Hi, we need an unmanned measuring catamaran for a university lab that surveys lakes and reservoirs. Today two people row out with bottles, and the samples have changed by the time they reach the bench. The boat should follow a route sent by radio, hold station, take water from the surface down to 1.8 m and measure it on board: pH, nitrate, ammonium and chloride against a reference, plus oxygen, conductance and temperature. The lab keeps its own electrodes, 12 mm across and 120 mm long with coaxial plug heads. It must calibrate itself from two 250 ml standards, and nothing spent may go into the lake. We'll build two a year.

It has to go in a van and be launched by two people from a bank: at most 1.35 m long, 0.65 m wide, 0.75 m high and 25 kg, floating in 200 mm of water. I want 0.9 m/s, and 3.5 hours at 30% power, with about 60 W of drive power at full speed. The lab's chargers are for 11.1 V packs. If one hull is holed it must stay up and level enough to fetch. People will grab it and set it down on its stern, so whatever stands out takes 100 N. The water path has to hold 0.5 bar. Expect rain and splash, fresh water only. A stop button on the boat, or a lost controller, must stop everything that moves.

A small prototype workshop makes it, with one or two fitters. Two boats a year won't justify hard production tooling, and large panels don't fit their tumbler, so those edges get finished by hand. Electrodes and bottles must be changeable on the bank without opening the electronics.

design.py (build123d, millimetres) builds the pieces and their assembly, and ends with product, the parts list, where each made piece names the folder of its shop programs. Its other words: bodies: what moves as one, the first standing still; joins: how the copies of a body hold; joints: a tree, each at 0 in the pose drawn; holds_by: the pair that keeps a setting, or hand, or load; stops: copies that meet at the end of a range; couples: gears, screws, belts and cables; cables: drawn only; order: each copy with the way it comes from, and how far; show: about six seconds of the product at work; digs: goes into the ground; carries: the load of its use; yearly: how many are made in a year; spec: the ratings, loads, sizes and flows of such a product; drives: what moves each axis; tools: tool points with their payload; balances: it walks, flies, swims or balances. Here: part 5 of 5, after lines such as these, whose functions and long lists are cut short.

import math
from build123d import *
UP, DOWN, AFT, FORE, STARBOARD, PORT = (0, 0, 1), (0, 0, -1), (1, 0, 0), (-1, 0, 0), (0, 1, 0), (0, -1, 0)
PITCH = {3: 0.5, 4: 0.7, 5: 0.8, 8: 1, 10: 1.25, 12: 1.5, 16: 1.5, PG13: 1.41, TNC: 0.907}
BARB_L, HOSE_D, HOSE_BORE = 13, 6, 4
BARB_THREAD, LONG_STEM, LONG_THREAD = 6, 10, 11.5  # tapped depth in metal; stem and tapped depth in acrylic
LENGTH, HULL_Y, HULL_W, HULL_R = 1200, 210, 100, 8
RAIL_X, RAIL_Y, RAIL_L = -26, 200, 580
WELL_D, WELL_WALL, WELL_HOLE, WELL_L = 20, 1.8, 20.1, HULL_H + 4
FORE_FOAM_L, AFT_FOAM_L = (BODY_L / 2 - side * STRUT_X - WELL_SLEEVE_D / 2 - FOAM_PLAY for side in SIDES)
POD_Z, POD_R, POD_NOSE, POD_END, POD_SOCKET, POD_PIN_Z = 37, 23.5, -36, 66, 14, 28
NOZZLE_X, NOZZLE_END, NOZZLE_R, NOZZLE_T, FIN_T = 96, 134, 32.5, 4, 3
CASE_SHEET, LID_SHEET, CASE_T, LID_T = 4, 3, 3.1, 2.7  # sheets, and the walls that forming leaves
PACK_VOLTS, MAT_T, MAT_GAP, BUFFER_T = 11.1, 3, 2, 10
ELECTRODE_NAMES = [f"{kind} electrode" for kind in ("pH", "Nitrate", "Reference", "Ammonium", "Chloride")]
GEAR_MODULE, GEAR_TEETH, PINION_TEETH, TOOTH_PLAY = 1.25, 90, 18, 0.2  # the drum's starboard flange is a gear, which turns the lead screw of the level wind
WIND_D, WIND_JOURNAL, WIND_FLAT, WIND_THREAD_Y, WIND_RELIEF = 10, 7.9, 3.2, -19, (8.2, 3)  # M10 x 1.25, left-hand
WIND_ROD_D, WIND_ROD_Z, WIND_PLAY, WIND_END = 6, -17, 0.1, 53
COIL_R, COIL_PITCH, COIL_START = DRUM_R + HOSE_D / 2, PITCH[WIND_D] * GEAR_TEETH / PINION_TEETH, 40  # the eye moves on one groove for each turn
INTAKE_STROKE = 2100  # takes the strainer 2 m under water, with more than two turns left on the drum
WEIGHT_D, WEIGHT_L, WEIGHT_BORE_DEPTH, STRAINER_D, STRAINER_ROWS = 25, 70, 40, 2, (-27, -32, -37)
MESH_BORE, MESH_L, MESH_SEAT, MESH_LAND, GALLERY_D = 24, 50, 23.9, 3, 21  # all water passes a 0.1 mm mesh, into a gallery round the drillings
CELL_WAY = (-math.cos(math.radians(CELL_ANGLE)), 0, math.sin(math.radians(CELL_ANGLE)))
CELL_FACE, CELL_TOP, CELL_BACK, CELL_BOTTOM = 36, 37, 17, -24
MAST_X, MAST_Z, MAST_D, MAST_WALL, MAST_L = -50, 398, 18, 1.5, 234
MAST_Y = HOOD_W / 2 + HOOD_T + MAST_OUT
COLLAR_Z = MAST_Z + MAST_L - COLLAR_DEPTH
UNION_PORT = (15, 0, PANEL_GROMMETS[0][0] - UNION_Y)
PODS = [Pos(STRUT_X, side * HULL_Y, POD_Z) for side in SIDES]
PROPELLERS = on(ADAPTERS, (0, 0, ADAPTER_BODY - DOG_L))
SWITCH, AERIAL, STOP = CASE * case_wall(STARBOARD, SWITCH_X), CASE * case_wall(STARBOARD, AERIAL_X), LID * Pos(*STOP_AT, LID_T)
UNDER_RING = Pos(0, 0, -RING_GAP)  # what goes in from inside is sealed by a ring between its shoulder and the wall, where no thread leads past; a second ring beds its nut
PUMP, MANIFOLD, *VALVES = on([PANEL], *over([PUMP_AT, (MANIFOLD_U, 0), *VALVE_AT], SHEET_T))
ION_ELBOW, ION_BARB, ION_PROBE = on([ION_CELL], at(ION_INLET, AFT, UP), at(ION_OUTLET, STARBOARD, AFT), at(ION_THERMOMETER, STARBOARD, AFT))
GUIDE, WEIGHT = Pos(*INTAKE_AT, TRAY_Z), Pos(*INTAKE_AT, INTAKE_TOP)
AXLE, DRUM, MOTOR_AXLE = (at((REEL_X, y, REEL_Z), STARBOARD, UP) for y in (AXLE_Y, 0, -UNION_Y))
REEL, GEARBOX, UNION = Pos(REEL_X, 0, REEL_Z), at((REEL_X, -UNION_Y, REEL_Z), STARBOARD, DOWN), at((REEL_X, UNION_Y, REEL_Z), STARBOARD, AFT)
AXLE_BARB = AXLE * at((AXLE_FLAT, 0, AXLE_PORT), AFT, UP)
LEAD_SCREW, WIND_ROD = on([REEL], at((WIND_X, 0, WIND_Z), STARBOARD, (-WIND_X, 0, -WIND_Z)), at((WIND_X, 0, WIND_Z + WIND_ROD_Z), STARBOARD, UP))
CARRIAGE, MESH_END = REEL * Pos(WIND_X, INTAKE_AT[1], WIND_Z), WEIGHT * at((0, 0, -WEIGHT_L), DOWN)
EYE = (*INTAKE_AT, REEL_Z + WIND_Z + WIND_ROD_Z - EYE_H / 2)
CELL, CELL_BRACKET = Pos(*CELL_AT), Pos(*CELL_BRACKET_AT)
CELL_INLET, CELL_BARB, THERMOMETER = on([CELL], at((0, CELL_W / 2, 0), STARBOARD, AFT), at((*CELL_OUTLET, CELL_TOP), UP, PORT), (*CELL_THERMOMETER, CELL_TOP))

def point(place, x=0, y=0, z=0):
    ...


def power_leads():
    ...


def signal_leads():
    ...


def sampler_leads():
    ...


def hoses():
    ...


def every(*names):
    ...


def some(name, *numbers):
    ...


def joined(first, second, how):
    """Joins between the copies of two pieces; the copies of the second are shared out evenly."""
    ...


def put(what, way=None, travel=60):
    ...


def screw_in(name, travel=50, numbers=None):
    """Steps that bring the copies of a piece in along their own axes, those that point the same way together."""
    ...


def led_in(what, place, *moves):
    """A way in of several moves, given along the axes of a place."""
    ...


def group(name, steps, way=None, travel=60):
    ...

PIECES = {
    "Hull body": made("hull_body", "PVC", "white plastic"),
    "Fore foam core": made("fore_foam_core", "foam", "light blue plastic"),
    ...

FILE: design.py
JOINS = [
    *(join for name in ("Well flange", "Strut well", "Fore foam core", "Aft foam core", "Bow cap", "Stern cap", "Deck vent", "Drive pad") for join in joined(name, "Hull body", "glue")),
    *([pad, f"Hull body-{k % 2 + 1}", "glue"] for k, pad in enumerate(every("Hull pad"))),
    *joined("Strut well", "Well flange", "glue"), *joined("Drain socket", "Stern cap", "glue"),
    *joined("Lid insert", "Case", "press"), *joined("Keeper insert", "Reel frame", "press"), *joined("Drive pad insert", "Drive pad", "press"),  # inserts bite in with a knurl, and are drawn plain
    *joined("Pod insert", "Motor pod", "press"), *joined("Guide insert", "Hose guide", "press"), *joined("Pin insert", "Reel frame", "press"),
    *joined("Drive motor", "Motor pod", "clamp"), *joined("Strut", "Motor pod", "glue"), *joined("Cable clip", "Pump panel", "glue"),
    *joined("Plate standoff", "Equipment plate", "press"), *joined("Battery mat", "Equipment plate", "glue"), *joined("Battery buffer", "Equipment plate", "glue"),
    *joined("Tray nut", "Wet tray", "press"), *joined("Hood bolt nut", "Wet tray", "press"), *joined("Tray outlet nut", "Wet tray", "press"),  # nuts and standoffs clinch into the sheet, and are drawn plain
    *joined("Pump nut", "Pump panel", "press"), *joined("Panel nut", "Pump panel", "press"),
    *([f"{name}-1", seal, "press"] for name, seal in zip((*ELECTRODE_NAMES, "Oxygen probe", "Conductance probe"), every("Electrode seal", "Probe seal"))),  # the gland's cap squeezes the seal on
    *joined("Bottle", "Bottle rack", "rests"), *joined("Waste bottle", "Bottle rack", "rests"),
    *joined("Reel bush", "Reel frame", "press"),
    *joined("Hood end", "Hood", "weld"),  # spot welds along the top and side flanges
    *joined("Hood pin", "Hood", "weld"),  # stud welds, placed by a template that sits in the bolt holes
    *joined("Mast", "Mast clamp", "clamp"), *joined("Mast collar", "Mast", "glue"), *joined("Mast plate", "Mast collar", "glue"),
]


def drive_steps(k, propeller):
    """The head, which the well centres while its pad is glued down; then a pod with its motor, nozzle, propeller and strut, pushed up the well and bolted through."""
    two = [2 * k - 1, 2 * k]
    head = [put(some("Drive head", k)), put(some("Head bracket", k), FORE, 20), *screw_in("Head screw", 20, two),
            *group(f"pad {k}", [put(some("Drive pad", k)), *screw_in("Drive pad insert", 15, two)], DOWN, 40), *screw_in("Head bracket screw", 50, two), *screw_in("Head gland", 20, [k])]
    pod = [put(some("Motor pod", k)), *screw_in("Pod insert", 20, [k]), put(some("Drive motor", k) + some("Drive motor shaft", k), AFT, 60),
           put(some("Propeller adapter", k), AFT, 20), *screw_in("Adapter set screw", 15, [k]), put(some("Propeller nozzle", k), AFT, 110), *screw_in("Pod pinch screw", 30, two), *screw_in("Pod pinch nut", 20, two),
           put(propeller, AFT, 35), *screw_in("Propeller nut", 15, [k]), put(some("Strut", k), UP, 40), *screw_in("Pod pin screw", 20, [k])]
    return [*group(f"head {k}", head, UP, 40), *group(f"pod {k}", pod, DOWN, 200), *screw_in("Head pin screw", 45, [k]), *screw_in("Head pin washer", 15, [k]), *screw_in("Head pin nut", 15, [k]),
            *screw_in("Head set screw", 30, [k]), *screw_in("Head set nut", 10, [k])]


HULL_STEPS = [
    put("Hull body"), put("Well flange", DOWN, 30), put("Strut well", UP, WELL_L + 10), put("Aft foam core", AFT, AFT_FOAM_L + 20), put("Fore foam core", FORE, FORE_FOAM_L + 20), put("Bow cap", FORE, 70), put("Stern cap", AFT, 40),
    put(every("Drain socket", "Drain plug"), AFT, 20), put("Deck vent", UP, 10), put("Hull pad", UP, 20),
    *drive_steps(1, "Left propeller"), *drive_steps(2, "Right propeller"),
    put("Cross member", UP, 30), put("Rail", UP, 30), put("Slot nut", FORE, RAIL_L + 20), put("Rail bracket", UP, 30), *screw_in("Pad washer", 10), *screw_in("Pad screw"), *screw_in("Rail washer", 20), *screw_in("Rail screw", 20),
    *screw_in("Black end cap", 10), *screw_in("Bright end cap", 10), *screw_in("End screw", 20),
]
METER_STEPS = [
    *group("meter cell", [put("Meter cell"), *screw_in("Meter cell inlet", 20), *screw_in("Meter cell outlet", 20), *screw_in("Thermometer"), put(every("Probe gland", "Probe seal"), CELL_WAY, 20),
                          *screw_in("Oxygen probe", 80), *screw_in("Conductance probe", 80), put("Cell bracket", AFT, 20), *screw_in("Cell screw", 20)], STARBOARD, 40),
    *screw_in("Cell bracket screw", 20), put("Meter box", UP, 40), *screw_in("Meter box screw"), *screw_in("Twin gland", 15), *screw_in("Meter box gland", 15),
    put("Meter board", UP, 30), *screw_in("Meter board screw", 30), put("Meter box gasket", UP, 10), put("Meter box lid", UP, 10), *screw_in("Meter lid screw", 15),
]
PANEL_STEPS = [
    put("Pump panel"), *screw_in("Pump nut", 10), *screw_in("Panel nut", 10), *screw_in("Panel grommet", 10), *screw_in("Cable clip", 10), put("Module box", UP, 20), *screw_in("Module box screw", 15),
    put(every("Pump", "Pump tube", "Pump rotor", "Pump cover"), AFT, 80), *screw_in("Pump screw", 35), put("Selector valve", AFT, 30), put("Manifold", AFT, 30), *screw_in("Valve screw", 15),
    put(every("Ion board", "Sampler board"), UP, 40), *screw_in("Module screw", 35), *screw_in("Module gland", 15),
]
REEL_STEPS = [
    put("Reel frame"), *screw_in("Reel bush", 10), *screw_in("Keeper insert", 15), *screw_in("Pin insert", 15),
    put("Reel drum", UP, 80), put("Reel axle", PORT, 120), *screw_in("Drum screw", 60), put(every("Axle barb") + some("Hose nut", 1), UP, 60), {"put": every("Intake hose"), "in_place": "wound"},
    led_in(every("Wind pinion"), REEL, (0, -12, 0), (0, 0, -50)), *group("carriage", [put("Wind carriage"), put("Carriage nut", UP, 25)], DOWN, 50),
    put("Wind rod", PORT, 110), put("Wind rod clip", DOWN, 15), put("Lead screw", PORT, 110), put("Lead screw clip", -LEAD_SCREW.x_axis.direction, 15),
    *group("gear motor", [put(some("Torque arm", 1)), *screw_in("Arm grommet", 10, [1]), put(every("Reel gearbox", "Reel motor", "Reel motor shaft"), PORT, 20), *screw_in("Arm screw", 15, range(1, 5))], PORT, 30),
    *screw_in("Axle set screw", 25),
    *group("union", [put(some("Torque arm", 2)), *screw_in("Arm grommet", 10, [2]), put(every("Union", "Union stem"), STARBOARD, 30), *screw_in("Arm screw", 15, [5, 6])], STARBOARD, 30),
    *screw_in("Pin washer", 10), *screw_in("Pin screw", 15), put("Reel keeper", UP, 70), *screw_in("Keeper screw", 20),
]
TRAY_STEPS = [
    put("Wet tray"), *screw_in("Tray nut", 10), *screw_in("Hood bolt nut", 10), *screw_in("Tray outlet nut", 10), *screw_in("Tray outlet", 10), *screw_in("Tray grommet", 10),
    *group("hose guide", [put("Hose guide"), *screw_in("Guide insert", 15)], DOWN, 20), *screw_in("Guide screw", 20), put(some("Sensor nut", 2), PORT, 25), *screw_in("Limit sensor", 30), *screw_in("Sensor nut", 30, [1]), put("Waste valve", UP, 20), *screw_in("Waste valve screw", 15),
    *group("reel", REEL_STEPS, UP, 90), *screw_in("Reel frame screw", 120),
    *group("pump panel", PANEL_STEPS, UP, 130), *screw_in("Panel screw", 15),
    *group("ion cell", [put("Ion cell"), *screw_in("Ion cell inlet", 15), *screw_in("Ion cell outlet", 15), *screw_in("Ion thermometer", 35),
                        put("Ion cell seal", UP, 10), put("Ion cell lid", UP, 10), put(every("Electrode gland", "Electrode seal"), UP, 15)], UP, 90),
    *screw_in("Ion cell washer", 40), *screw_in("Ion cell screw", 80), put(every(*ELECTRODE_NAMES), UP, 70), *screw_in("Electrode plug", 12),
    put("Module gasket", UP, 10), put("Module lid", UP, 10), *screw_in("Module lid screw", 15),  # once all their leads are plugged in
    put("Bottle rack", UP, 80), *screw_in("Rack screw"), put(every("Bottle", "Waste bottle"), UP, 80),
    *group("intake", [put("Intake weight"), put(every("Intake barb") + some("Hose nut", 2), UP, 15), put("Intake mesh", DOWN, 60), *screw_in("Mesh washer", 10), *screw_in("Mesh screw", 15)], DOWN, 80),
]
CASE_STEPS = [
    *group("case", [put("Case"), *screw_in("Lid insert", 10), *screw_in("Gland ring", 10), *screw_in("Socket ring", 10), *screw_in("Aerial ring", 10),
                    *screw_in("Case gland", 20), *screw_in("Breather", 20), *screw_in("Gland locknut", 15), *screw_in("Motor socket", 20), *screw_in("Motor socket nut", 15),
                    *screw_in("Mast socket", 20), *screw_in("Charging socket", 20), *screw_in("Socket nut", 15), *screw_in("Charging cap", 12),
                    put("Aerial socket", -AERIAL.z_axis.direction, 20), *screw_in("Aerial socket nut", 15)], UP, 60),
    *group("equipment plate", [put("Equipment plate"), put("Plate standoff", DOWN, 15)], UP, 60), *screw_in("Floor ring"), *screw_in("Sealing washer"), *screw_in("Case screw"),
    led_in(every("Main switch", "Main switch lever"), SWITCH, (0, 0, -12.5), (3, 0, 0), (0, 0, -19), (0, 60, 0)), led_in(every("Main switch nut"), SWITCH, (0, 0, 10), (-3, 0, 0), (0, 0, 25)),
    put(every("Power board", "Main board", "Driver board"), UP, 50), *screw_in("Case board screw"),
    put("Battery mat", UP, 50), put("Battery buffer", UP, 50), *(put([pack], UP, 50) for pack in every("Battery")), put("Battery strap", UP, 50), *screw_in("Strap screw"), *screw_in("Motor plug", 12), put("Case gasket", UP, 10),
    *group("lid", [put("Lid"), put("Stop button ring", UP, 10), put(every("Stop button", "Stop button head"), UP, 45), *screw_in("Stop button nut", 40)], UP, 40), *screw_in("Lid screw", 25), *screw_in("Aerial", 15),
]
HOOD_STEPS = [
    put("Hood"), *screw_in("Hood pin", 15), put(some("Hood end", 1), FORE, 20), put(some("Hood end", 2), AFT, 20),
    put("Mast backing", DOWN, 200), *screw_in("Backing screw", 15), put("Mast clamp", STARBOARD, 20), *screw_in("Clamp screw", 25),
    *group("mast", [put("Mast"), put("Mast collar", UP, 30), put("Mast plate", UP, 10), put("Receiver", UP, 10), *screw_in("Receiver screw", 15)], UP, 30),
    *screw_in("Clamp pinch screw", 30), *screw_in("Clamp pinch nut", 15),
]

PAY_OUT = math.radians(COIL_R)  # mm of hose for a degree of the reel
REEL_TURN = INTAKE_STROKE / PAY_OUT
WIND_RATIO, WIND_FEED = GEAR_TEETH / PINION_TEETH, PITCH[WIND_D] / 360
INTAKE = every("Intake weight", "Intake barb", "Intake mesh", "Mesh washer", "Mesh screw") + some("Hose nut", 2)
PER_RPM = 6 * PACK_VOLTS / 12  # degrees a second that a 12 V motor gives on a pack, for each rpm of its rating

product = {
    "name": "Measuring catamaran",
    "yearly": 2,
    "pieces": PIECES,
    "bodies": {
        "boat": every("Hull body"),
        **{f"{side} rotor": [f"{name}-{k}" for name in ("Drive motor shaft", "Propeller adapter", "Adapter set screw", "Propeller nut")] + every(f"{side.title()} propeller") for k, side in ((1, "left"), (2, "right"))},
        "reel": every("Reel motor shaft", "Reel axle", "Axle set screw", "Axle barb", "Reel drum", "Drum screw", "Intake hose", "Union stem") + some("Hose nut", 1),
        "lead screw": every("Lead screw", "Lead screw clip", "Wind pinion"),
        "carriage": every("Wind carriage", "Carriage nut"),
        "intake": INTAKE,
        "pump rotor": every("Pump rotor"),
        "stop head": every("Stop button head"),
        "switch lever": every("Main switch lever"),
    },
    "joins": JOINS,
    "joints": [
        {"name": "left propeller", "type": "hinge", "on": "boat", "moves": "left rotor", "at": list(point(PROPELLERS[0])), "axis": AFT},
        {"name": "right propeller", "type": "hinge", "on": "boat", "moves": "right rotor", "at": list(point(PROPELLERS[1])), "axis": FORE},
        {"name": "reel", "type": "hinge", "on": "boat", "moves": "reel", "at": list(point(DRUM)), "axis": PORT, "range": [0, REEL_TURN]},
        {"name": "lead screw", "type": "hinge", "on": "boat", "moves": "lead screw", "at": list(point(LEAD_SCREW)), "axis": STARBOARD},
        {"name": "level wind", "type": "slide", "on": "boat", "moves": "carriage", "at": list(point(CARRIAGE, z=WIND_ROD_Z)), "axis": STARBOARD, "range": [0, REEL_TURN * WIND_RATIO * WIND_FEED]},
        {"name": "intake", "type": "cord", "on": "carriage", "moves": "intake", "at": EYE, "axis": DOWN, "range": [0, INTAKE_STROKE]},
        {"name": "pump", "type": "hinge", "on": "boat", "moves": "pump rotor", "at": list(point(PUMP)), "axis": FORE},
        {"name": "stop button", "type": "slide", "on": "boat", "moves": "stop head", "at": list(point(STOP)), "axis": DOWN, "range": [0, 4], "holds_by": every("Stop button", "Stop button head")},
        {"name": "main switch", "type": "hinge", "on": "boat", "moves": "switch lever", "at": list(point(SWITCH * UNDER_RING, z=7.8 - CASE_T)), "axis": list(SWITCH.y_axis.direction), "range": [0, 26],
         "holds_by": every("Main switch", "Main switch lever")},
    ],
    "stops": [{"joint": "stop button", "at": 4, "between": every("Stop button head", "Stop button")}],
    "couples": [
        {"follows": "intake", "drive": "reel", "ratio": PAY_OUT, "drum": "Reel drum-1"},
        {"follows": "lead screw", "drive": "reel", "ratio": WIND_RATIO, "between": every("Wind pinion", "Reel drum")},
        {"follows": "level wind", "drive": "lead screw", "ratio": WIND_FEED, "between": every("Carriage nut", "Lead screw"), "left": True},
    ],
    "drives": [
        *({"joint": f"{side} propeller", "by": [f"Drive motor-{k}", f"Drive motor shaft-{k}"], "rated": 0.045, "peak": 0.12, "speed": 4000 * PER_RPM} for k, side in ((1, "left"), (2, "right"))),
        {"joint": "reel", "by": every("Reel gearbox", "Reel motor shaft"), "rated": 1, "peak": 2, "speed": 10 * PER_RPM, "brake": True},
        {"joint": "pump", "by": every("Pump", "Pump rotor"), "rated": 0.1, "peak": 0.2, "speed": 200 * PER_RPM},
    ],

    "tools": [{"on": "Intake weight-1", "at": list(point(WEIGHT, z=STRAINER_ROWS[1])), "payload_kg": 0.1}],
    "balances": True,
    "digs": INTAKE,
    "carries": [{"on": some("Cross member", 2, 3), "newtons": 30}],
    # Rails:
    #   left and right drive, 11.1 V, 2.5 A, 5.4 A peak: a pack each, 7.5 A fuse, a pole of the motor relay, driver board, panel socket, cable down the strut
    #   service, 11.1 V, 2.6 A at most and 0.8 A on average: middle pack, 5 A fuse, main switch; feeds the relays' coils, the 5 V converter and the next two rails
    #   work, 11.1 V, 1.9 A: 2 A fuse and the work relay; feeds reel motor (0.6 A), pump (0.5 A) and four valves (0.2 A each) on the sampler board
    #   bus, 11.1 V, 0.15 A: 0.5 A resetting fuse; feeds the logic of the sampler, ion and meter boards, and the limit sensor
    #   logic, 5 V, 1 A: converter on the power board; feeds main board, radio (3.3 V), drivers' inputs, receiver and compass
    #   stop: the coils of both relays run through the stop button and the watchdog's transistor, so either cuts propellers, reel and pump
    #   packs: the controller reads all three voltages; each charges at 2.5 A through the capped socket and a resetting fuse of its own
    #   ion board, on the bus behind an isolated, regulated 3.3 V: five coaxial leads that plug onto the electrodes, and the ion cell's thermometer
    #   meter board, on the bus: conductance probe and thermometer; the oxygen probe goes to the main board
    "cables": [*power_leads(), *signal_leads(), *sampler_leads(), *hoses()],
    # Leads and hoses are laid as their ends go in, and plugs are crimped on after a lead has passed its gland; they have no steps
    "order": [*HULL_STEPS, *METER_STEPS, put("Tray foot", UP, 20), *group("wet tray", TRAY_STEPS, UP, 100), *screw_in("Foot screw", 80), *CASE_STEPS,
              *group("hood", HOOD_STEPS, UP, 210), *screw_in("Hood washer", 10), *screw_in("Hood bolt", 15), *screw_in("Mast plug", 12)],
    "show": [
        {"move": {"left propeller": 1080, "right propeller": 1080}, "seconds": 1.5, "steady": True},
        {"move": {"left propeller": 1620, "right propeller": 540}, "seconds": 0.8, "steady": True},
        {"move": {"reel": 360}, "seconds": 1.5},
        {"move": {"pump": 1080}, "seconds": 1.2, "steady": True},
        {"move": {"reel": 0}, "seconds": 1.2},
    ],
    "spec": {
        "size": [LENGTH, None, None],
        "grams": 18000,
        "volts": PACK_VOLTS, "watts": 60, "run_hours": 3.5,  # watts at full speed, hours at 30% of that
        "loads": [{"on": "Mast-1", "newtons": 100, "way": STARBOARD, "at": [MAST_X, MAST_Y, COLLAR_Z]},  # a hand's push on what stands out
                  {"on": "Motor pod-1", "newtons": 100, "way": STARBOARD, "at": list(point(PODS[0], 45, 0, -POD_Z + 3))},
                  {"on": "Propeller nozzle-1", "newtons": 100, "way": UP, "at": list(point(PODS[0], NOZZLE_END - 6, 0, -NOZZLE_R - 1))},  # the boat rests on it, bow up
                  {"on": "Meter cell-1", "newtons": 100, "way": DOWN, "at": list(point(CELL, z=CELL_TOP))}],
        "flows": [{"of": "water", "bar": 0.5, "in": list(start), "out": list(end), "bore": 2} for start, end in (
            (point(WEIGHT, GALLERY_D / 2 - 1, 0, STRAINER_ROWS[0]), point(WEIGHT, z=BARB_L)),
            (point(AXLE_BARB, z=BARB_L), point(UNION, *UNION_PORT) + (BARB_L - 2, 0, 0)),
            (point(ION_ELBOW, BARB_L, 0, 7), point(ION_BARB, z=BARB_L)),
            (point(CELL_INLET, z=-10), point(CELL_BARB, z=-LONG_THREAD - 2)))],
    },
}
